Builders of welders, motor drives and uninterruptible supplies need one inverter leg as a ready-made unit. They want a half-bridge power module: two IGBT switches in series, each with a reverse diode, in an insulated package bolted to an earthed heat sink. It must replace any other module of the common 62 mm outline, so its outside connections are fixed. The fitter greases and bolts it down, screws on three busbars and pushes on the driver's leads. The inverter supplies the fuse and busbar supports.

It is a middle-priced product, bought on cost per ampere but expected to last. The maker is an established power-electronics firm with machining, moulding, pressing, plating, furnaces, clean-room assembly and high-voltage test, plus the usual suppliers of castings, extrusions, ceramics, semiconductors and hardware.

| Subject | Target or limit |
|---|---|
| Volume | 100,000 a year |
| Rating | 600 V link, 1200 V blocking, 200 A |
| Temperature | Junction 150 °C at most, one switch held on at 200 A, mounting face at 80 °C |
| Isolation to heat sink | 2.5 kV AC, one minute |
| Inductance, DC plus to minus | 30 nH at most |
| Outside contacts, except within a driver pair | Clearance 10 mm, creepage 12 mm, also to heat sink |
| Envelope | 108 x 62 x 31 mm |
| Mass | 350 g at most |
| Mounting | Four M6 screws, 93 x 48 mm |
| Busbars | Three M6 screws on the centreline, 28 mm pitch: plus, minus, output from the driver end; seats 30 ± 0.5 mm above the sink, level within 0.3 mm; 5 N m; screw entry 10 mm |
| Driver | Four 2.8 x 0.5 mm blades, 48 mm from centre, 7.5 and 13.5 mm either side of the centreline, gates outermost; 7 mm free |
| Fitting loads | 100 N per busbar, 50 N per blade, push and pull |
| Materials | Plastics UL 94 V-0; lead-free solder |

**Design reasoning**

**Getting the heat out and keeping the voltage in**

Every watt has to cross the same layer that insulates the circuit from the sink. I expect about 1.9 V across a conducting switch, so 200 A makes 380 W. The brief allows 70 K between mounting face and junction.

I use two 100 A chips for each switch. One 200 A chip would need 16 bond wires in a row, which at 1.2 mm pitch is 18 mm long. Two 11 x 9 mm chips take eight 0.4 mm wires each, at 12.5 A a wire, and run at 200 / 1.98 = 101 A/cm². Two 8 x 6 mm diodes alternate with them along the tile, with six wires each.

The insulator is an alumina tile, 0.38 mm thick. Ignoring sideways spreading, it costs 190 W x 0.38 mm / (24 W/mK x 99 mm²) = 30 K under each chip. A 0.63 mm tile would cost 50 K and leave little for the solder, copper and silicon. Copper of 0.3 mm is brazed to both faces, so that the tile is pulled about equally from both sides. A 1 mm bare margin all round, under silicone gel, keeps the tracks from flashing over to the back.

Below it goes a copper baseplate. Aluminium would be lighter, but it conducts worse, expands further from alumina's rate and needs a special surface before it takes solder. At 3 mm the plate weighs 160 g. At 4 mm it would add 53 g and take the module from 300 to 353 g, over the limit. Cooling from the solder pulls the plate hollow, and a hollow plate leaves a thick layer of grease under the chips. I therefore coin it 0.3 mm convex over the 93 mm between holes. I estimate that about 0.1 mm survives soldering, for the screws to press flat.

**Three terminals in a row, two switches to reach**

The order plus, minus, output is fixed. With the two switches end to end, the output terminal would need a link more than 20 mm long to reach the upper one. I lay them side by side instead, each on a 73 x 27 mm tile running under all three terminals. Each terminal then steps down to the centreline and turns its feet forwards or backwards. The second tile is the first turned half round, so there is one substrate to make, and a bad switch is scrapped before it reaches the baseplate.

Each tile carries a 10 mm collector track with a 16 mm land at one end for terminal feet, an 8 mm emitter track, and two 2 mm tracks for gate and sense. The emitter track carries the most, up to 200 / 2.4 = 83 A/mm², which it can bear only because its whole underside is cooled. The separate sense track keeps nearly all load current out of the gate loop. Each gate has its own 5 ohm resistor chip.

The terminals are 14 x 1.2 mm copper, at 200 / 16.8 = 12 A/mm². The output terminal forks only 9 mm above the underside, so current passes between the switches by a short way. Either of its 6 mm fingers carries the full 200 A in turn, at 28 A/mm², over about 10 mm.

**Holding a 5 N m screw in plastic**

An M6 screw at 5 N m pulls about 5 / (0.2 x 0.006) = 4.2 kN. A threaded insert that sat slightly low would put that on plastic, which creeps. I drop a loose standard nut into a hexagon pocket and fold the terminal over it. The screw draws the nut up against the pad, and the clamp force closes in metal. The pocket only stops rotation: the bearing halves of the six flats, 15 mm² each at a mean lever of 1.4 mm, take about 40 MPa. A blind well below gives the screw 10.5 mm from the pad's top.

A busbar's push goes through the pad into the boss. Its pull would load the solder, so each leg has shoulders 21 mm wide that meet the case's ceiling after 0.15 mm. The step in the leg gives that much, for an estimated 45 N at the feet. The full 100 N on the two 2 mm ledges is 21 MPa.

**Driver blades that must not pull on a tile**

Rigid strips from blade to track would carry a plug's 50 N into the substrate. Blades fixed in the case would leave their joints out of an iron's reach. I mould the four brass tabs into a separate holder and connect them with twisted PTFE leads. Three webs run from baseplate to ceiling, so both push and pull end in compression. Four tabs pulled at once make 200 N / 26 mm² = 8 MPa on the webs' chamfered tops. Combs under the deck grip each lead's insulation beside its solder eye.

**One cover, glued and filled**

A separate lid would mean a second moulding and another joint to seal. The case is one moulding in flame-retardant, glass-filled PBT, with 2.5 mm sides, a 1.8 mm roof, 1° of draft on the walls and cored bosses. Its corners are scalloped at 7 mm radius round the mounting screws. Skirts locate it on the baseplate, and four pips hold it level over 0.3 to 0.6 mm of silicone. Partitions dip 1.5 mm into the gel; without them only 6 mm of air would separate the plus terminal's shoulder from the nearest tab.

**Making and joining**

At this volume press tools pay for the baseplate, foils, tracks, terminals and tabs, and moulds for the case and holder. The moulded parts pull straight, without slides. Tiles are tape-cast. Chips, resistors, bond wire, solder preforms, lead wire and nuts are bought.

The joints run from hot to cool:

1. Braze copper to tiles.
2. Solder the chips with tin-antimony, solid to 235 °C, and bond the wires.
3. Solder substrates and terminal feet to their places with tin-silver-indium at 225 °C, in a jig on the mounting holes. The terminals' tops are still straight.
4. Solder the leads into the holder on the bench, stand it on the plate, lap-solder the leads to their tracks, then wash and inspect. Both hand joints take wire of the same tin-silver-indium, since a solder that melts hotter could soften the layer under the tile.
5. Lay silicone, lower the case over the upright terminals, and cure.
6. Fill with gel under vacuum through a port in each boss, and cure.
7. Drop in the nuts, fold the pads over nuts and ports, and test.

**Check against the brief**

- Volume: not shown. The processes suit it, but eight hand-soldered lead joints a module make 800,000 a year, and the stations for them must be worked out. Cost: not costed; the cost per ampere must be known before release.
- Life: not shown. Wire bonds and solder layers need power and temperature cycling tests, and the buyers must first be asked for the number of cycles.
- Rating: chips and wires are sized for 1200 V and 200 A; blocking and switching to be tested.
- Junction temperature: to be tested. The tile takes 30 K of the 70 K, and switching loss comes on top in use.
- Isolation: to be tested.
- Inductance: missed on my estimate, at about 32 nH. Before release, the plus and minus terminals must be reshaped until a sample measures 30 nH or less. The model still has them in their present shape, without this change.
- Clearance: met, 11.6 mm at worst, from a tab to the plus pad. Creepage: met, 14.5 mm at worst, between the two tab pairs.
- Envelope: met, 106 x 61 x 30.8 mm before bolting down.
- Mass: met, 300 g.
- Mounting: met, 6.4 mm holes on 93 x 48 mm.
- Busbar seats: position and pitch met; height met, 30.4 mm free and about 30.1 mm with the plate flat. Level within 0.3 mm: to be tested. Screw entry: met, 10.5 mm. Torque: to be tested.
- Blades: met, 2.8 x 0.5 mm, 48 mm from centre, 7.5 and 13.5 mm off the centreline, gates outermost, 8.1 mm free.
- Fitting loads: to be tested. With 100 N pulling on all three terminals, the silicone's roughly 800 mm² sees 0.4 MPa. That is a load for fitting only, so busbars need their own support in service.
- Materials: met for both moulded parts, which are V-0 grade, and all solders, which are lead-free.

Three other points need watching. The bow left after soldering must be set by trial. Only 2.05 mm of copper remains outside each mounting hole, less than the plate's thickness, so piercing may bulge the edge; if a press trial shows that it does, the holes must be drilled. And the second soldering runs just 10 K below the point where the chip solder softens, so the furnace needs close control.

design.py (build123d, millimetres) builds the pieces and their assembly, and ends with product, the parts list, where each made piece names the folder of its shop programs. Its other words: bodies: what moves as one, the first standing still; joins: how the copies of a body hold; order: each copy with the way it comes from, and how far; stands: false if it is held, hung or bolted down; mounted: what a wall, door or bench holds; part_of: the larger machine; in_place: wound, tied or threaded where it sits; yearly: how many are made in a year; spec: the ratings, loads, sizes and flows of such a product; harnesses: wires and cables with their ends, holds and runs, cut to length.

FILE: design.py
"""62 mm IGBT half-bridge module, 1200 V, 200 A. Terminals from -x: DC plus, DC minus, output."""
import math
from functools import cache
from itertools import repeat

from build123d import *


# Baseplate
BASE_L, BASE_W, BASE_T, BASE_R = 103.5, 60, 3, 2
MOUNT_X, MOUNT_Y, MOUNT_D = 93, 48, 6.4  # heat sink face of the 62 mm package, for M6 screws
NOTCH_L, NOTCH_R = 71, 1.5
WAIST_W = 58.6  # across the notches
BOW_R = 3600  # as pressed, 0.3 convex between the holes; soldering leaves about 0.1, which the screws press flat

# Case
CASE_L, CASE_W, CORNER_R, EDGE_R, DRAFT = 106, 61, 2.5, 0.8, 1
SCALLOP_X, SCALLOP_Y, SCALLOP_R = 39.5, 17, 7
SKIRT_Z, SKIRT_L, SKIRT_PLAY, EAR_ROOM, ROOF_Z = 1.7, 67.5, 0.2, 20, 22.7
WALL, SIDE_WALL, THIN_WALL, INSIDE_R, BLEND_R = 1.8, 2.5, 1.4, 1.2, 0.5
BOSS_L, BOSS_W, BOSS_R, BOSS_EDGE_R, BOSS_FOOT_R, BOSS_DRAFT = 20.8, 23, 2.5, 1.2, 0.5, 6
HOLLOW_L, HOLLOW_W = 17, 19.6  # coring under a boss
NUT_D, NUT_AF, NUT_H = 6, 10, 5.2  # ISO 4032 M6, for the busbar screws
POCKET_AF, POCKET_DEPTH, CUP_WALL = 10.2, 5.4, 1.6  # holds the nut against 5 N m
LEAD_IN = 0.5  # on skirts, slots and holder, for lowering the case
WELL_D, WELL_Z = 6.8, 19.9  # takes a screw 10 below the pad's top
PARTITION_Z, PARTITION_T, RIB_DRAFT = 9, 1, 0.5  # dip into the gel between terminals, and between terminals and tabs
RIM_Z, SEAL_BEAD = 3.7, 0.5
PIP_D, PIP_X, PIP_Y = 1, 40.9, 18.4  # stand the rim level on the baseplate, over a glue line of 0.3 or more
PORT_D, PORT_X, PORT_Y = 2.2, 5.5, -6.4  # for the gel's needle; the folded pad covers it
FEED_W, FEED_H = 8, 2  # flat for cutting off the mould's gate, on the full wall over a gap in the far skirt
GEL_Z = 10.5

# Power terminals
PITCH, PAD_W, PAD_Z, PAD_TIP, PAD_CHAMFER, PAD_HOLE = 28, 14, 30.4, -8, 1, 6.6
STRIP_T, FOLD_R, LEG_Y, LEG_PLAY, MOUTH_L = 1.2, 1.2, 8.2, 0.25, 15.5
STEP_Z, BEND_R, BEND_K, TOE_Y = 13.5, 1.5, 0.43, 6.5
FINGER_GAP, FORK_Z = 2, 8  # forked just above the feet, so that the output bridges the two switches by a short way
SHOULDER_W, SHOULDER_Z, SHOULDER_PLAY = 21, 17.5, 0.15  # meet the ceiling under a busbar's pull, before the step yields
FRONT, BACK = -1, 1
UPPER, LOWER = BACK, FRONT  # the switches' sides in the 62 mm package: tabs 4 (gate) and 5 at the back, 6 (gate) and 7 in front
PLUS_FEET, MINUS_FEET, OUTPUT_FEET = (UPPER, UPPER), (LOWER, LOWER), (LOWER, UPPER)

# Signal tabs: 2.8 x 0.5 blades for push-on receptacles to DIN 46247
TAB_W, TAB_T, TAB_Z, TAB_TIP_R, TAB_HOLE, TAB_HOLE_Z, TAB_PLAY = 2.8, 0.5, 30.8, 0.8, 1.2, 28.4, 0.15
TAB_X, SENSE_TAB_Y, GATE_TAB_Y = 48, 7.5, 13.5
LUG_TO, LUG_H, TAB_R = 3.6, 2, 0.25
SHANK_X, SHANK_W, KEY_D, TAIL_Z, EYE_Z = 1, 3.2, 1.6, 6, 7.5
HOLDER_X, HOLDER_L, HOLDER_W, HOLDER_R, HOLDER_Z, DECK_T = -46.5, 29.4, 7, 1.2, 18, 3  # leaves room at the partition for the stub of the mould's gate
WEB_L, WEB_T, HOLDER_PLAY = 7, 1.6, 0.1
COMB_X, COMB_Z, COMB_L, COMB_T, COMB_R = -43.8, 5.5, 7.6, 1.2, 0.5  # strain relief for a pair of leads
COMB_SLOT, COMB_MOUTH = 1.05, 0.3  # squeezes a lead's insulation by 0.1

# Substrates, chips and bond wires, given for the front switch
TILE_L, TILE_W, TILE_T, TILE_Y, FOIL_T = 73, 27, 0.38, -13.8, 0.3
FOIL_Z = 3.4  # on 0.3 of solder; the thin tile follows the baseplate's bow, but lies flat here
MARGIN, TRACK_GAP, TRACK_R = 1, 1, 0.5
EMITTER_W, COLLECTOR_W, SIGNAL_W, LAND_L = 8, 10, 2, 16
IGBT_L, IGBT_W, DIODE_L, DIODE_W, RESISTOR_L, CHIP_T = 11, 9, 8, 6, 1.5, 0.2  # the 0.1 of solder under chips and feet has no thickness here
GUARD_W, BOND_PAD_L, GATE_OFFSET = 0.5, 1.3, 2  # bare ring that blocks the voltage at a chip's edge; gate and resistor pads
METAL_T = 0.05
IGBT_XS, DIODE_XS = (-14, 12), (-27, -1)
POWER_WIRE_D, SIGNAL_WIRE_D, WIRE_PITCH, IGBT_WIRES, DIODE_WIRES = 0.4, 0.3, 1.2, 8, 6
WIRE_FOOT, WIRE_HEEL, WIRE_R, WIRE_SLOPE, WIRE_INSET, SENSE_WIRE_X = 1.2, 0.8, 0.6, 55, 1.2, 3
FOOT_W, FOOT_T, FOOT_BLEND = 2, 0.4, 1.2  # a wedge bond's flattened foot, in wire diameters

# Gate and sense leads, one twisted pair a switch, given for the front switch
LEAD_WIRE, LEAD_D = "AWG22 PTFE 600 V", 1.15  # 20 V within a pair; 1.5 or more of gel insulates it from the power circuit
LEAD_AMPS = 0.5  # rms at 20 kHz, in pulses of 6 A
LEAD_X = -21  # lap joints on the tracks, with room for the iron before the first bond wire
TWIST_START, TWIST_END, TWIST_WAY = (-36.5, -12), (-30.5, -22.5), (2, -1)  # between the scallop's wall and the first diode's bond wires
EYE_TO_COMB, TWIST_L = 2.2, 12.8  # free lengths; the twist is one full turn, laid in an S that gives when the case centres the holder
GATE_TAILS, SENSE_TAILS = (7.7, 9.6), (8.4, 9.3)  # free lengths from comb to twist, and from twist to track

CEILING_Z = ROOF_Z - WALL
BOSS_Z = PAD_Z - STRIP_T
POCKET_Z = BOSS_Z - POCKET_DEPTH
TILE_Z = FOIL_Z + FOIL_T
TRACK_Z = TILE_Z + TILE_T
CHIP_Z = TRACK_Z + FOIL_T
METAL_Z = CHIP_Z + CHIP_T - METAL_T
FOIL_L, FOIL_W = TILE_L - 2 * MARGIN, TILE_W - 2 * MARGIN
EMITTER_L = FOIL_L - LAND_L - TRACK_GAP
EMITTER_Y = TILE_Y + (FOIL_W - EMITTER_W) / 2
COLLECTOR_Y = EMITTER_Y - (EMITTER_W + COLLECTOR_W) / 2 - TRACK_GAP
SENSE_Y = COLLECTOR_Y - (COLLECTOR_W + SIGNAL_W) / 2 - TRACK_GAP
GATE_Y = SENSE_Y - SIGNAL_W - TRACK_GAP
GATE_PAD_Y = COLLECTOR_Y - GATE_OFFSET  # far enough in for the wires to rise clear of the chip's edge
FINGER_W = (PAD_W - FINGER_GAP) / 2
TERMINAL_XS = (-PITCH, 0, PITCH)
TAB_YS = (-GATE_TAB_Y, -SENSE_TAB_Y, SENSE_TAB_Y, GATE_TAB_Y)
LEG_SLOT = PAD_W + 2 * LEG_PLAY, STRIP_T + LEG_PLAY
SLOT_Y = LEG_Y + LEG_PLAY / 2  # the play lies behind the leg, which bears on the edge that it is folded over
TAB_SLOT = TAB_W + 2 * TAB_PLAY, TAB_T + 2 * TAB_PLAY
DECK_Z = HOLDER_Z - DECK_T
KEY_Z = HOLDER_Z - DECK_T / 2
WEB_Y = (SENSE_TAB_Y + GATE_TAB_Y) / 2
LEAD_PITCH = GATE_TAB_Y - SENSE_TAB_Y - TAB_T - LEAD_D  # a pair's leads lie on the faces that its tabs turn to each other
GATE_LEAD_Y, SENSE_LEAD_Y = -WEB_Y - LEAD_PITCH / 2, -WEB_Y + LEAD_PITCH / 2
ON_FLOOR = (Align.CENTER, Align.CENTER, Align.MIN)


def rounded_outline(corners):
    with BuildSketch() as outline:
        Polygon([corner[:2] for corner in corners], align=None)
        for x, y, radius in corners:
            if radius:
                fillet(outline.vertices().sort_by_distance((x, y, 0))[0], radius)
    return outline.sketch


def baseplate_outline():
    """Corners (x, y, radius): four ears, and between them a notch on each side for the case's skirt."""
    quarter = [(BASE_L / 2, BASE_W / 2, BASE_R), (NOTCH_L / 2, BASE_W / 2, NOTCH_R), (NOTCH_L / 2 - NOTCH_R, WAIST_W / 2, NOTCH_R)]
    half = quarter + [(-x, y, r) for x, y, r in reversed(quarter)]
    return half + [(-x, -y, r) for x, y, r in half]


def bow(height):
    """The ball that bounds the baseplate at this height above its underside"""
    with BuildPart() as ball, Locations((0, 0, BOW_R)):
        Sphere(BOW_R - height, rotation=(0, -90, 0))
    return ball.part


@cache
def make_baseplate():
    with BuildPart() as plate:
        with BuildSketch():
            add(rounded_outline(baseplate_outline()))
            with GridLocations(MOUNT_X, MOUNT_Y, 2, 2):
                Circle(MOUNT_D / 2, mode=Mode.SUBTRACT)
        extrude(amount=2 * BASE_T, both=True)
        add(bow(0), mode=Mode.INTERSECT)
        add(bow(BASE_T), mode=Mode.SUBTRACT)
    return plate.part


def case_outline(side=0, scallop=0, corner_r=CORNER_R):
    """The case from above, drawn in by one amount at its sides and ends and by another in its scallops."""
    with BuildSketch() as outline:
        Rectangle(CASE_L - 2 * side, 2 * (SCALLOP_Y - scallop))
        Rectangle(2 * (SCALLOP_X - scallop), CASE_W - 2 * side)
        corners = outline.vertices().sort_by_distance((0, 0, 0))
        fillet(corners[4:], corner_r)
        fillet(outline.vertices().sort_by_distance((0, 0, 0))[:4], SCALLOP_R + scallop)
    return outline.sketch


@cache
def case_outside():
    """All that the mould's cavity forms: walls, roof, bosses, nut pockets, screw wells, gel ports and terminal slots."""
    with BuildPart() as body:
        with BuildSketch(Plane.XY.offset(SKIRT_Z)):
            add(case_outline())
        extrude(amount=ROOF_Z - SKIRT_Z)
        draft(body.faces().filter_by(Plane.XY, reverse=True), Plane.XY.offset(SKIRT_Z), DRAFT)
        fillet(body.edges().group_by(Axis.Z)[-1], EDGE_R)
        with BuildSketch(Plane.XY.offset(ROOF_Z)), GridLocations(PITCH, 0, 3, 1):
            RectangleRounded(BOSS_L, BOSS_W, BOSS_R)
        extrude(amount=BOSS_Z - ROOF_Z, taper=BOSS_DRAFT)
        fillet(body.edges().group_by(Axis.Z)[-1], BOSS_EDGE_R)
        roof = body.faces().filter_by(Plane.XY).sort_by(Axis.Z)[1]
        fillet([edge for wire in roof.inner_wires() for edge in wire.edges()], BOSS_FOOT_R)
        with Locations((CASE_L / 2, 0, RIM_Z)):
            Box(WALL, FEED_W, FEED_H, align=(Align.MAX, Align.CENTER, Align.MIN))
        with BuildSketch(Plane.XY.offset(POCKET_Z)), GridLocations(PITCH, 0, 3, 1):
            RegularPolygon(POCKET_AF / 2, 6, major_radius=False)
        extrude(amount=POCKET_DEPTH, taper=-RIB_DRAFT, mode=Mode.SUBTRACT)
        with BuildSketch(Plane.XY.offset(POCKET_Z)), GridLocations(PITCH, 0, 3, 1):
            Circle(WELL_D / 2)
        extrude(amount=WELL_Z - POCKET_Z, taper=DRAFT, mode=Mode.SUBTRACT)
        with BuildSketch(Plane.XY.offset(BOSS_Z)), Locations([(x + PORT_X, PORT_Y) for x in TERMINAL_XS]):
            Circle(PORT_D / 2)
        extrude(amount=-WALL, mode=Mode.SUBTRACT)
        half = [(MOUTH_L / 2, 0), (LEG_SLOT[0] / 2, LEAD_IN - WALL)]
        with BuildSketch(Plane.XZ.offset(-SLOT_Y)), Locations([(x, BOSS_Z) for x in TERMINAL_XS]):
            Polygon(half + [(-x, z) for x, z in reversed(half)], align=None)
        extrude(amount=LEG_SLOT[1] / 2, both=True, mode=Mode.SUBTRACT)
        anvils = body.edges().group_by(Axis.Z)[-1].filter_by(Axis.X).filter_by_position(Axis.Y, POCKET_AF / 2 + 1, LEG_Y)
        fillet(anvils, FOLD_R)  # the pads are folded over these edges
    return body.part


@cache
def case_room():
    """The room inside, with the nut cups and the partitions that hang into it"""
    with BuildPart() as room:
        with BuildSketch(Plane.XY.offset(SKIRT_Z)):
            add(case_outline(SIDE_WALL, WALL, INSIDE_R))
        extrude(amount=CEILING_Z - SKIRT_Z)
        draft(room.faces().filter_by(Plane.XY, reverse=True), Plane.XY.offset(SKIRT_Z), DRAFT)
        fillet(room.edges().group_by(Axis.Z)[-1], BLEND_R)
        with BuildSketch(Plane.XY.offset(CEILING_Z)), GridLocations(PITCH, 0, 3, 1):
            RectangleRounded(HOLLOW_L, HOLLOW_W, INSIDE_R)
        extrude(amount=BOSS_Z - ROOF_Z, taper=2 * DRAFT)
        fillet(room.edges().group_by(Axis.Z)[-1], BLEND_R)
        with BuildSketch(Plane.XY.offset(POCKET_Z - THIN_WALL)), GridLocations(PITCH, 0, 3, 1):
            RegularPolygon(POCKET_AF / 2 + CUP_WALL, 6, major_radius=False)
            Rectangle(BOSS_L, THIN_WALL)  # ribs that tie the cup to its boss
        extrude(amount=POCKET_DEPTH, taper=-DRAFT, mode=Mode.SUBTRACT)
        with BuildSketch(Plane.XY.offset(WELL_Z - THIN_WALL)), GridLocations(PITCH, 0, 3, 1):
            Circle(WELL_D / 2 + THIN_WALL)
        extrude(amount=POCKET_Z - WELL_Z, taper=-DRAFT, mode=Mode.SUBTRACT)
        with BuildSketch(Plane.XY.offset(PARTITION_Z)), GridLocations(PITCH, 0, 4, 1):
            Rectangle(PARTITION_T, CASE_W)
        extrude(amount=CEILING_Z - PARTITION_Z, taper=-RIB_DRAFT, mode=Mode.SUBTRACT)
    return room.part


@cache
def case_seat():
    """Room for the baseplate and its ears, which leaves a skirt on each side and end, and four pips under the rim."""
    length, width = BASE_L + 2 * SKIRT_PLAY, WAIST_W + 2 * SKIRT_PLAY
    pip_z = BASE_T + (PIP_X ** 2 + PIP_Y ** 2) / (2 * BOW_R)
    with BuildPart() as seat:
        with BuildSketch(Plane.XY.offset(SKIRT_Z)):
            Rectangle(length + 2 * LEAD_IN, width + 2 * LEAD_IN)
        extrude(amount=LEAD_IN, taper=45)
        with BuildSketch():
            Rectangle(length, width)
            with GridLocations(SKIRT_L + EAR_ROOM, CASE_W, 2, 2):
                Rectangle(EAR_ROOM, EAR_ROOM)
            with Locations((CASE_L / 2, 0)):
                Rectangle(2 * EAR_ROOM, FEED_W)
        extrude(amount=RIM_Z)
        with BuildSketch(Plane.XY.offset(pip_z)), GridLocations(2 * PIP_X, 2 * PIP_Y, 2, 2):
            Circle(PIP_D / 2)
        extrude(amount=RIM_Z - pip_z, mode=Mode.SUBTRACT)
    return seat.part


def funnel(length, width):
    """The lead-in under a slot, from the ceiling at z = 0"""
    half = [(width / 2 + LEAD_IN, -BLEND_R), (width / 2 + LEAD_IN, 0), (width / 2, LEAD_IN)]
    with BuildPart() as mouth:
        with BuildSketch(Plane.YZ):
            Polygon(half + [(-y, z) for y, z in reversed(half)], align=None)
        extrude(amount=length / 2, both=True)
    return mouth.part


@cache
def make_case():
    """Five rooms, open to each other under the partitions; the slots vent the air above the gel."""
    tab_slots = [(x, y, CEILING_Z) for x in (-TAB_X, TAB_X) for y in TAB_YS]
    with BuildPart() as case:
        add(case_outside())
        add([case_room(), case_seat()], mode=Mode.SUBTRACT)
        with Locations(tab_slots):
            Box(*TAB_SLOT, WALL, align=ON_FLOOR, mode=Mode.SUBTRACT)
            add(funnel(*TAB_SLOT), mode=Mode.SUBTRACT)
        with Locations([(x, SLOT_Y, BOSS_Z - WALL) for x in TERMINAL_XS]):
            add(funnel(*LEG_SLOT), mode=Mode.SUBTRACT)
    return case.part


@cache
def make_seal():
    """Silicone under the case's rim and, as a lap, between its skirts and the baseplate's edge; a bead of it shows in the scallops."""
    with BuildPart() as seal:
        with BuildSketch(Plane.XY.offset(SKIRT_Z)):
            add(case_outline(0, -SEAL_BEAD, CORNER_R + SEAL_BEAD))
            add(rounded_outline(baseplate_outline()), mode=Mode.INTERSECT)
            Rectangle(SKIRT_L, CASE_W)
            Rectangle(CASE_L, 2 * (SCALLOP_Y - CORNER_R))
        extrude(amount=RIM_Z - SKIRT_Z)
        add(case_seat(), mode=Mode.INTERSECT)
        add([make_baseplate(), case_room()], mode=Mode.SUBTRACT)
    return seal.part


def leg_path(side):
    """Middle line (y, z) below the shoulders: a springy step, a knee on the centre line, the fork and a foot on that side's substrate"""
    foot_z = CHIP_Z + STRIP_T / 2
    return [(LEG_Y, STEP_Z), (0, STEP_Z), (0, FORK_Z), (0, foot_z), (side * TOE_Y, foot_z)]


def hole_height():
    """Where the pad's hole stands before the pad is folded."""
    return BOSS_Z - FOLD_R + math.pi / 2 * (FOLD_R + BEND_K * STRIP_T) + LEG_Y - STRIP_T / 2 - FOLD_R


def terminal(feet, folded=True):
    """A power terminal. Its top stands upright until the case is on and the nut is in; folded, it lies on the boss."""
    pad_z, root = PAD_Z - STRIP_T / 2, (LEG_Y, SHOULDER_Z)
    with BuildPart() as part:
        with BuildSketch(Plane.YZ):
            with BuildLine():
                FilletPolyline(root, *leg_path(FRONT)[:3], radius=BEND_R + STRIP_T / 2)
                if folded:
                    FilletPolyline(root, (LEG_Y, pad_z), (PAD_TIP, pad_z), radius=FOLD_R + STRIP_T / 2)
                else:
                    Line(root, (LEG_Y, hole_height() - PAD_TIP))
            trace(line_width=STRIP_T)
        extrude(amount=PAD_W / 2, both=True)
        tip = part.faces().sort_by(Axis.Y)[0] if folded else part.faces().sort_by(Axis.Z)[-1]
        chamfer(tip.edges().sort_by(SortBy.LENGTH)[:2], PAD_CHAMFER)
        with Locations(Pos(0, 0, pad_z) if folded else Pos(0, LEG_Y, hole_height()) * Rot(X=90)):
            Cylinder(PAD_HOLE / 2, STRIP_T, mode=Mode.SUBTRACT)
        for x, side in zip((-PAD_W / 2, FINGER_GAP / 2), feet):
            with BuildSketch(Plane.YZ.offset(x)):
                with BuildLine():
                    FilletPolyline(leg_path(side)[2:], radius=BEND_R + STRIP_T / 2)
                trace(line_width=STRIP_T)
            extrude(amount=FINGER_W, dir=(1, 0, 0))
        with Locations((0, *root)):
            Box(SHOULDER_W, STRIP_T, CEILING_Z - SHOULDER_PLAY - SHOULDER_Z, align=ON_FLOOR)
        with Locations(Pos(0, 0, FORK_Z) * Rot(X=90)):
            Cylinder(FINGER_GAP / 2, STRIP_T, mode=Mode.SUBTRACT)
    return part.part


@cache
def make_plus_terminal():
    return terminal(PLUS_FEET)


@cache
def make_minus_terminal():
    return terminal(MINUS_FEET)


@cache
def make_output_terminal():
    return terminal(OUTPUT_FEET)


def tab_outline():
    """Corners (x, z, radius) of blade, lug and shank. The lug stands on the holder's deck, and the shank hangs through it into the gel."""
    blade, top = TAB_W / 2, HOLDER_Z + LUG_H
    left, right = SHANK_X - SHANK_W / 2, SHANK_X + SHANK_W / 2
    return [(blade, TAB_Z, TAB_TIP_R), (-blade, TAB_Z, TAB_TIP_R), (-blade, HOLDER_Z, TAB_R), (left, HOLDER_Z, 0), (left, TAIL_Z, TAB_R),
            (right, TAIL_Z, TAB_R), (right, HOLDER_Z, 0), (LUG_TO, HOLDER_Z, TAB_R), (LUG_TO, top, TAB_R), (blade, top, 0)]


def tab_holes():
    """(x, z, diameter) of the receptacle's detent, the key that the holder's plastic fills, and the lead's eye."""
    return [(0, TAB_HOLE_Z, TAB_HOLE), (SHANK_X, KEY_Z, KEY_D), (SHANK_X, EYE_Z, TAB_HOLE)]


@cache
def make_signal_tab():
    with BuildPart() as tab:
        with BuildSketch(Plane.XZ):
            add(rounded_outline(tab_outline()))
            for x, z, d in tab_holes():
                with Locations((x, z)):
                    Circle(d / 2, mode=Mode.SUBTRACT)
        extrude(amount=TAB_T / 2, both=True)
    return tab.part


def in_holder(tab):
    return [Pos(-TAB_X - HOLDER_X, y) * tab for y in TAB_YS]


def comb():
    """Hangs from the deck across a web. A pair's leads are pressed into its slots, which relieve the solder eyes and keep the leads under the partition"""
    with BuildPart() as rib:
        with BuildSketch(Plane.XY.offset(DECK_Z)):
            RectangleRounded(COMB_T, COMB_L, COMB_R)
        extrude(amount=COMB_Z - DECK_Z, taper=RIB_DRAFT)
        with BuildSketch(Plane.YZ), Locations((0, COMB_Z)), GridLocations(LEAD_PITCH, 0, 2, 1):
            SlotCenterToCenter(2 * (EYE_Z - COMB_Z), COMB_SLOT, rotation=90)
            RegularPolygon(COMB_SLOT / 2 + COMB_MOUTH, 4)
        extrude(amount=COMB_T, both=True, mode=Mode.SUBTRACT)
    return rib.part


@cache
def holder_body():
    """A deck that the case's end room centres, and three webs that take a plug's push to the baseplate and its pull to the ceiling"""
    with BuildPart() as holder:
        with BuildSketch(Plane.XY.offset(DECK_Z)):
            RectangleRounded(HOLDER_W, HOLDER_L, HOLDER_R)
        extrude(amount=DECK_T, taper=RIB_DRAFT)
        chamfer(holder.edges().group_by(Axis.Z)[-1], LEAD_IN)
        for end_z in (BASE_T, CEILING_Z - HOLDER_PLAY):
            with BuildSketch(Plane.XY.offset(DECK_Z)), GridLocations(0, WEB_Y, 1, 3):
                Rectangle(WEB_L, WEB_T)
            extrude(amount=end_z - DECK_Z, taper=RIB_DRAFT)
        chamfer(holder.edges().group_by(Axis.Z)[-1].filter_by(Axis.Y), LEAD_IN)
        with Locations([(COMB_X - HOLDER_X, side * WEB_Y) for side in (FRONT, BACK)]):
            add(comb())
        add(Pos(-HOLDER_X, 0) * make_baseplate(), mode=Mode.SUBTRACT)
    return holder.part


@cache
def make_tab_holder():
    """Moulded round the four tabs"""
    with BuildPart() as holder:
        add(holder_body())
        add(in_holder(make_signal_tab()), mode=Mode.SUBTRACT)
    return holder.part


def layer(length, width, thickness):
    with BuildPart() as slab:
        Box(length, width, thickness, align=ON_FLOOR)
    return slab.part


@cache
def make_solder():
    """A preform as it has run between foil and baseplate; the copper mesh in it keeps its thickness"""
    with BuildPart() as solder:
        with BuildSketch(Plane.XY.offset(FOIL_Z)):
            RectangleRounded(FOIL_L, FOIL_W, TRACK_R)
        extrude(amount=-BASE_T / 2)
        add(Pos(0, -TILE_Y) * make_baseplate(), mode=Mode.SUBTRACT)
    return solder.part


@cache
def make_tile():
    """The only insulation between the circuit and the baseplate"""
    return layer(TILE_L, TILE_W, TILE_T)


def strip_outline(length, width):
    return [(x * length / 2, y * width / 2, TRACK_R) for x, y in ((-1, -1), (1, -1), (1, 1), (-1, 1))]


def collector_outline():
    """The strip that carries the chips, with a land at one end for a terminal's feet."""
    x, y, land_y = FOIL_L / 2, COLLECTOR_W / 2, COLLECTOR_W / 2 + TRACK_GAP + EMITTER_W
    corners = (-x, -y), (x, -y), (x, land_y), (x - LAND_L, land_y), (x - LAND_L, y), (-x, y)
    return [(*corner, TRACK_R) for corner in corners]


def foil(corners):
    with BuildPart() as copper:
        with BuildSketch():
            add(rounded_outline(corners))
        extrude(amount=FOIL_T)
    return copper.part


@cache
def make_back_foil():
    return foil(strip_outline(FOIL_L, FOIL_W))


@cache
def make_collector_track():
    return foil(collector_outline())


@cache
def make_emitter_track():
    return foil(strip_outline(EMITTER_L, EMITTER_W))


@cache
def make_signal_track():
    return foil(strip_outline(FOIL_L, SIGNAL_W))


@cache
def make_igbt():
    """Its solderable underside is the collector."""
    return layer(IGBT_L, IGBT_W, CHIP_T - METAL_T)


@cache
def make_emitter_pad():
    """Covers the IGBT but for its guard ring and a bay round the gate pad."""
    with BuildPart() as pad:
        with BuildSketch():
            Rectangle(IGBT_L - 2 * GUARD_W, IGBT_W - 2 * GUARD_W)
            with Locations((0, BOND_PAD_L / 2 + GUARD_W - GATE_OFFSET)):
                Rectangle(BOND_PAD_L + 2 * GUARD_W, IGBT_W, align=(Align.CENTER, Align.MAX), mode=Mode.SUBTRACT)
        extrude(amount=METAL_T)
    return pad.part


@cache
def make_bond_pad():
    return layer(BOND_PAD_L, BOND_PAD_L, METAL_T)


@cache
def make_diode():
    """Its solderable underside is the cathode."""
    return layer(DIODE_L, DIODE_W, CHIP_T - METAL_T)


@cache
def make_anode_pad():
    return layer(DIODE_L - 2 * GUARD_W, DIODE_W - 2 * GUARD_W, METAL_T)


@cache
def make_gate_resistor():
    """One contact is its underside, the other the pad on top."""
    return layer(RESISTOR_L, RESISTOR_L, CHIP_T - METAL_T)


def loop_path(d, start_y, end_y, end_height):
    """Corners (y, z) of a bond wire from a chip's top to a track or resistor: foot, rise, fall, foot."""
    way, slope = math.copysign(1, end_y - start_y), math.tan(math.radians(WIRE_SLOPE))
    toe, heel = way * WIRE_FOOT / 2, way * (WIRE_FOOT / 2 + WIRE_HEEL)
    z0, z1 = CHIP_T + d / 2, end_height + d / 2
    run = (abs(end_y - start_y - 2 * heel) + (z1 - z0) / slope) / 2
    return [(start_y - toe, z0), (start_y + heel, z0), (start_y + heel + way * run, z0 + run * slope), (end_y - heel, z1), (end_y + toe, z1)]


POWER_LOOP = POWER_WIRE_D, COLLECTOR_Y, EMITTER_Y - EMITTER_W / 2 + WIRE_INSET, 0
GATE_LOOP = SIGNAL_WIRE_D, GATE_PAD_Y, GATE_Y, CHIP_T
SENSE_LOOP = SIGNAL_WIRE_D, GATE_PAD_Y, SENSE_Y, 0


def bond_wire(loop):
    """As the bonder leaves it: fed from the spool, wedge-bonded on the chip, looped, bonded again and cut off"""
    d, corners = loop[0], loop_path(*loop)
    way = math.copysign(1, corners[-1][0] - corners[0][0])
    ends, round_from = [(*corners[0], way), (*corners[-1], -way)], WIRE_FOOT + FOOT_BLEND * d
    first, last = [(y + inward * round_from, z) for y, z, inward in ends]
    with BuildPart() as wire:
        with BuildLine(Plane.YZ):
            FilletPolyline(first, *corners[1:-1], last, radius=WIRE_R)
        with BuildSketch(Plane.XZ.offset(-first[0])), Locations((0, first[1])):
            Circle(d / 2)
        sweep()
        for y, z, inward in ends:
            for along in (0, WIRE_FOOT):
                with BuildSketch(Plane.XZ.offset(-y - inward * along)), Locations((0, z - d / 2)):
                    Rectangle(FOOT_W * d, FOOT_T * d, align=(Align.CENTER, Align.MIN))
            with BuildSketch(Plane.XZ.offset(-y - inward * round_from)), Locations((0, z)):
                Circle(d / 2)
            loft(ruled=True)
    return wire.part


@cache
def make_power_wire():
    return bond_wire(POWER_LOOP)


@cache
def make_gate_wire():
    return bond_wire(GATE_LOOP)


@cache
def make_sense_wire():
    return bond_wire(SENSE_LOOP)


@cache
def make_nut():
    with BuildPart() as nut:
        with BuildSketch():
            RegularPolygon(NUT_AF / 2, 6, major_radius=False)
            Circle(NUT_D / 2, mode=Mode.SUBTRACT)
        extrude(amount=NUT_H)
    return nut.part


def on_substrates(piece, xs, y, z):
    """Copies on the upper switch's substrate, which is the front one turned half round, then on the lower switch's."""
    return [Rot(Z=turn) * Pos(x, y, z) * piece for turn in (180, 0) for x in xs]


def wire_row(x, count):
    return [x + (k - (count - 1) / 2) * WIRE_PITCH for k in range(count)]


POWER_WIRE_XS = [at for xs, count in ((IGBT_XS, IGBT_WIRES), (DIODE_XS, DIODE_WIRES)) for x in xs for at in wire_row(x, count)]


@cache
def inside():
    """The placed copies of all that stands in the gel"""
    return {
        "Solder": on_substrates(make_solder(), [0], TILE_Y, 0),
        "Back foil": on_substrates(make_back_foil(), [0], TILE_Y, FOIL_Z),
        "Tile": on_substrates(make_tile(), [0], TILE_Y, TILE_Z),
        "Collector track": on_substrates(make_collector_track(), [0], COLLECTOR_Y, TRACK_Z),
        "Emitter track": on_substrates(make_emitter_track(), [(EMITTER_L - FOIL_L) / 2], EMITTER_Y, TRACK_Z),
        "Signal track": [copy for y in (GATE_Y, SENSE_Y) for copy in on_substrates(make_signal_track(), [0], y, TRACK_Z)],
        "IGBT": on_substrates(make_igbt(), IGBT_XS, COLLECTOR_Y, CHIP_Z),
        "Diode": on_substrates(make_diode(), DIODE_XS, COLLECTOR_Y, CHIP_Z),
        "Gate resistor": on_substrates(make_gate_resistor(), IGBT_XS, GATE_Y, CHIP_Z),
        "Emitter pad": on_substrates(make_emitter_pad(), IGBT_XS, COLLECTOR_Y, METAL_Z),
        "Gate pad": on_substrates(make_bond_pad(), IGBT_XS, GATE_PAD_Y, METAL_Z),
        "Anode pad": on_substrates(make_anode_pad(), DIODE_XS, COLLECTOR_Y, METAL_Z),
        "Resistor pad": on_substrates(make_bond_pad(), IGBT_XS, GATE_Y, METAL_Z),
        "Power wire": on_substrates(make_power_wire(), POWER_WIRE_XS, 0, CHIP_Z),
        "Gate wire": on_substrates(make_gate_wire(), IGBT_XS, 0, CHIP_Z),
        "Sense wire": on_substrates(make_sense_wire(), [x + SENSE_WIRE_X for x in IGBT_XS], 0, CHIP_Z),
        "Plus terminal": [Pos(-PITCH, 0) * make_plus_terminal()],
        "Minus terminal": [Pos(0, 0) * make_minus_terminal()],
        "Output terminal": [Pos(PITCH, 0) * make_output_terminal()],
        "Tab holder": [Pos(HOLDER_X, 0) * make_tab_holder()],
        "Signal tab": [Pos(-TAB_X, y) * make_signal_tab() for y in TAB_YS],
    }


@cache
def make_gel():
    """Covers chips, wires, leads and the partitions' lower edges; the air above takes its swelling"""
    with BuildPart() as gel:
        add(case_room())
        split(bisect_by=Plane.XY.offset(GEL_Z), keep=Keep.BOTTOM)
        for covered in (make_baseplate(), *inside().values()):
            add(covered, mode=Mode.SUBTRACT)
        with Locations([(COMB_X, side * y, EYE_Z) for side in (FRONT, BACK) for y in (GATE_LEAD_Y, SENSE_LEAD_Y)]):
            Cylinder(LEAD_D / 2, 2 * COMB_T, rotation=(0, 90, 0), mode=Mode.SUBTRACT)  # the leads' room, left free at the combs only
    return gel.part


if __name__ == "__main__":
    placed = inside()
    assembly = Compound(children=[
        Location() * make_baseplate(),  # Baseplate-1
        *placed["Solder"],  # Solder
        *placed["Back foil"],  # Back foil
        *placed["Tile"],  # Tile
        *placed["Collector track"],  # Collector track
        *placed["Emitter track"],  # Emitter track
        *placed["Signal track"],  # Signal track
        *placed["IGBT"],  # IGBT
        *placed["Diode"],  # Diode
        *placed["Gate resistor"],  # Gate resistor
        *placed["Emitter pad"],  # Emitter pad
        *placed["Gate pad"],  # Gate pad
        *placed["Anode pad"],  # Anode pad
        *placed["Resistor pad"],  # Resistor pad
        *placed["Power wire"],  # Power wire
        *placed["Gate wire"],  # Gate wire
        *placed["Sense wire"],  # Sense wire
        *placed["Plus terminal"],  # Plus terminal
        *placed["Minus terminal"],  # Minus terminal
        *placed["Output terminal"],  # Output terminal
        *placed["Tab holder"],  # Tab holder
        *placed["Signal tab"],  # Signal tab
        Location() * make_seal(),  # Seal-1
        Location() * make_case(),  # Case-1
        Location() * make_gel(),  # Gel-1
        *[Pos(x, 0, POCKET_Z) * make_nut() for x in TERMINAL_XS],  # Nut
    ])


def made(name, material, finish, **more):
    return {name: {"folder": name.lower().replace(" ", "_"), "material": material, "finish": finish, **more}}


def bought_chip(what, die, *pads):
    """A diced chip: its silicon and the aluminium pads that it comes with."""
    return {die: {"bought": what, "material": "crystal silicon", "finish": "dark grey"},
            **{pad: {"bought": what, "material": "aluminium", "finish": "aluminium"} for pad in pads}}


def bought_wire(name, d):
    return {name: {"bought": f"aluminium bond wire {d} mm, 99.99 %, from the spool ({name.lower()})", "material": "aluminium", "finish": "aluminium"}}


def copies(name, count, s=0):
    """The names of one switch's copies: 0 is the upper switch, 1 the lower."""
    return [f"{name}-{s * count + k + 1}" for k in range(count)]


def switch(s):
    """Joins and order of assembly of one switch on its substrate."""
    solder, back, tile, collector, emitter = (f"{name}-{s + 1}" for name in ("Solder", "Back foil", "Tile", "Collector track", "Emitter track"))
    gate, sense = f"Signal track-{s + 1}", f"Signal track-{s + 3}"
    igbts, diodes, resistors = (copies(name, 2, s) for name in ("IGBT", "Diode", "Gate resistor"))
    emitter_pads, gate_pads, anode_pads, resistor_pads = (copies(f"{name} pad", 2, s) for name in ("Emitter", "Gate", "Anode", "Resistor"))
    power_wires, gate_wires, sense_wires = copies("Power wire", len(POWER_WIRE_XS), s), copies("Gate wire", 2, s), copies("Sense wire", 2, s)
    power_pads = [pad for pads, count in ((emitter_pads, IGBT_WIRES), (anode_pads, DIODE_WIRES)) for pad in pads for _ in range(count)]
    bonds = [*zip(power_wires, power_pads, repeat(emitter)), *zip(gate_wires, gate_pads, resistor_pads), *zip(sense_wires, emitter_pads, repeat(sense))]
    joins = [[copper, tile, "braze"] for copper in (back, collector, emitter, gate, sense)]
    joins += [[die, collector, "solder"] for die in igbts + diodes] + [[die, gate, "solder"] for die in resistors]  # tin-antimony, solid to 235 C
    joins += [[wire, end, "weld"] for wire, *ends in bonds for end in ends]
    joins += [[solder, face, "solder"] for face in (back, "Baseplate-1")]  # tin-silver-indium, as at the terminals' feet: run at 225 C
    chips = [*zip(igbts, emitter_pads, gate_pads), *zip(diodes, anode_pads), *zip(resistors, resistor_pads)]
    steps = [{"put": [back]}, down(tile), down(collector, emitter, gate, sense), *[down(*chip) for chip in chips], down(*power_wires, *gate_wires, *sense_wires)]
    return joins, {"group": f"switch {s + 1}", "steps": steps}


def down(*names, travel=15):
    return {"put": list(names), "from": [0, 0, 1], "travel": travel}


def gate_pair(name, side, tabs, tracks):
    """One switch's gate and sense leads: pressed into the comb and soldered into the tabs' eyes on the bench, then lap-soldered to their tracks."""
    def at(x, y, z=EYE_Z):
        return [x, side * FRONT * y, z]

    leads = ("gate", "yellow", GATE_LEAD_Y, GATE_Y, GATE_TAILS), ("sense", "red", SENSE_LEAD_Y, SENSE_Y, SENSE_TAILS)
    holds = {hold: {"at": at(*place), "along": at(*TWIST_WAY, 0)} for hold, place in (("twist start", TWIST_START), ("twist end", TWIST_END))}
    ends, wires, runs = {}, [], [{"via": ["twist start", TWIST_L, "twist end"], "cover": "twisted"}]
    for (lead, colour, y, track_y, (to_twist, to_track)), tab, track in zip(leads, tabs, tracks):
        eye, slot, lap = f"{lead} tab", f"{lead} slot", f"{lead} track"
        ends[eye] = {"on": tab, "by": "solder", "at": at(SHANK_X - TAB_X, y), "out": [1, 0, 0]}
        ends[lap] = {"on": track, "by": "solder", "at": at(LEAD_X, track_y, CHIP_Z + LEAD_D / 2), "out": [-1, 0, 0], "after": "@tabs"}
        holds[slot] = {"by": "Tab holder-1", "at": at(COMB_X, y), "along": [1, 0, 0]}
        runs += [[eye, EYE_TO_COMB, slot, to_twist, "twist start"], ["twist end", to_track, lap]]
        wires.append([f"{name}_{lead}".upper(), f"{eye}.1", f"{lap}.1", f"{LEAD_WIRE} {colour}", LEAD_AMPS])
    return {"name": f"{name} gate pair", "after": "Tab holder-1", "ends": ends, "holds": holds, "runs": runs, "wires": wires}


(upper_joins, upper_group), (lower_joins, lower_group) = switch(0), switch(1)
TERMINALS = ["Plus terminal-1", "Minus terminal-1", "Output terminal-1"]
TABS = copies("Signal tab", 4)

product = {
    "name": "62 mm IGBT half-bridge module",
    "yearly": 100000,
    "part_of": "inverter",
    "pieces": {
        **made("Baseplate", "copper OFHC", "nickel"),
        "Solder": {"bought": "solder preform SnAg3.5In8 71 x 25 x 0.3, with spacer mesh", "material": "tin solder", "finish": "tin"},
        **made("Back foil", "copper OFHC", "copper"),
        **made("Tile", "ceramic Al2O3", "white ceramic"),
        **made("Collector track", "copper OFHC", "copper"),
        **made("Emitter track", "copper OFHC", "copper"),
        **made("Signal track", "copper OFHC", "copper"),
        **bought_chip("IGBT chip 1200 V 100 A, 11 x 9", "IGBT", "Emitter pad", "Gate pad"),
        **bought_chip("fast recovery diode chip 1200 V 100 A, 8 x 6", "Diode", "Anode pad"),
        **bought_chip("silicon resistor chip 5 ohm, 1.5 x 1.5", "Gate resistor", "Resistor pad"),
        **bought_wire("Power wire", POWER_WIRE_D),
        **bought_wire("Gate wire", SIGNAL_WIRE_D),
        **bought_wire("Sense wire", SIGNAL_WIRE_D),
        **made("Plus terminal", "copper ETP", "nickel", set=True),
        **made("Minus terminal", "copper ETP", "nickel", set=True),
        **made("Output terminal", "copper ETP", "nickel", set=True),
        **made("Tab holder", "PBT-GF30 V0", "white plastic"),
        **made("Signal tab", "brass C260", "nickel"),
        **made("Seal", "silicone", "white plastic"),
        **made("Case", "PBT-GF30 V0", "#e4e7ec plastic"),
        **made("Gel", "silicone gel", "clear"),
        "Nut": {"bought": "ISO4032 M6"},
    },
    "bodies": {"module": []},
    "joins": [
        *upper_joins, *lower_joins,
        ["Plus terminal-1", "Collector track-1", "solder"],
        ["Output terminal-1", "Emitter track-1", "solder"],
        ["Output terminal-1", "Collector track-2", "solder"],
        ["Minus terminal-1", "Emitter track-2", "solder"],
        *[[name, "Case-1", "stake"] for name in TERMINALS],
        *[["Tab holder-1", tab, "overmould"] for tab in TABS],
        ["Tab holder-1", "Case-1", "glue"],  # a dab of the seal's silicone fills the play over the webs
        ["Seal-1", "Baseplate-1", "glue"],
        ["Case-1", "Seal-1", "glue"],  # the seal is itself the adhesive
        ["Gel-1", "Baseplate-1", "glue"],  # the gel only clings, to all that it wets
    ],
    "harnesses": [gate_pair("Upper", UPPER, ("Signal tab-4", "Signal tab-3"), ("Signal track-1", "Signal track-3")),
                  gate_pair("Lower", LOWER, ("Signal tab-1", "Signal tab-2"), ("Signal track-2", "Signal track-4"))],
    "order": [
        upper_group, lower_group,
        {"group": "tabs", "steps": [{"put": TABS}, down("Tab holder-1")]},  # moulded on; then its eyes are tinned, and it lies upside down in a nest to take its leads
        {"put": ["Baseplate-1"]},
        down(*copies("Solder", 2)),
        down("@switch 1"), down("@switch 2"),
        down(*TERMINALS),  # one jig on the mounting holes sets tiles and terminals, these by their holes, until the solder is cold
        down("@tabs"),  # the jig holds the tabs while the leads are soldered to their tracks, on a hot plate; then the flux is washed off
        {"put": ["Seal-1"], "in_place": "poured"},
        down("Case-1", travel=50),
        {"put": ["Gel-1"], "in_place": "poured"},
        down(*copies("Nut", 3), travel=25),  # then the pads are folded over them
    ],
    "stands": False,
    "mounted": ["Baseplate-1"],  # bolted to the inverter's heat sink, which is its earth
    "spec": {
        "size": [106.4, 61.4, 30.5], "grams": 300, "volts": 600,  # the DC link; each switch blocks 1200 V, and the inverter has the fuse
        "mates": [["Baseplate-1", f"holes {MOUNT_X}x{MOUNT_Y}"], *[[nut, "M6"] for nut in copies("Nut", 3)]],
        "loads": [  # every terminal takes a busbar's 100 N and every tab a plug's 50 N, both ways; these five stand for all
            *[{"on": "Plus terminal-1", "newtons": 100, "way": [0, 0, way], "at": [-PITCH, 0, PAD_Z]} for way in (-1, 1)],
            {"on": "Output terminal-1", "newtons": 100, "way": [0, 0, -1], "at": [PITCH, 0, PAD_Z]},
            *[{"on": "Signal tab-1", "newtons": 50, "way": [0, 0, way], "at": [-TAB_X, -GATE_TAB_Y, TAB_Z]} for way in (-1, 1)],
        ],
    },
}
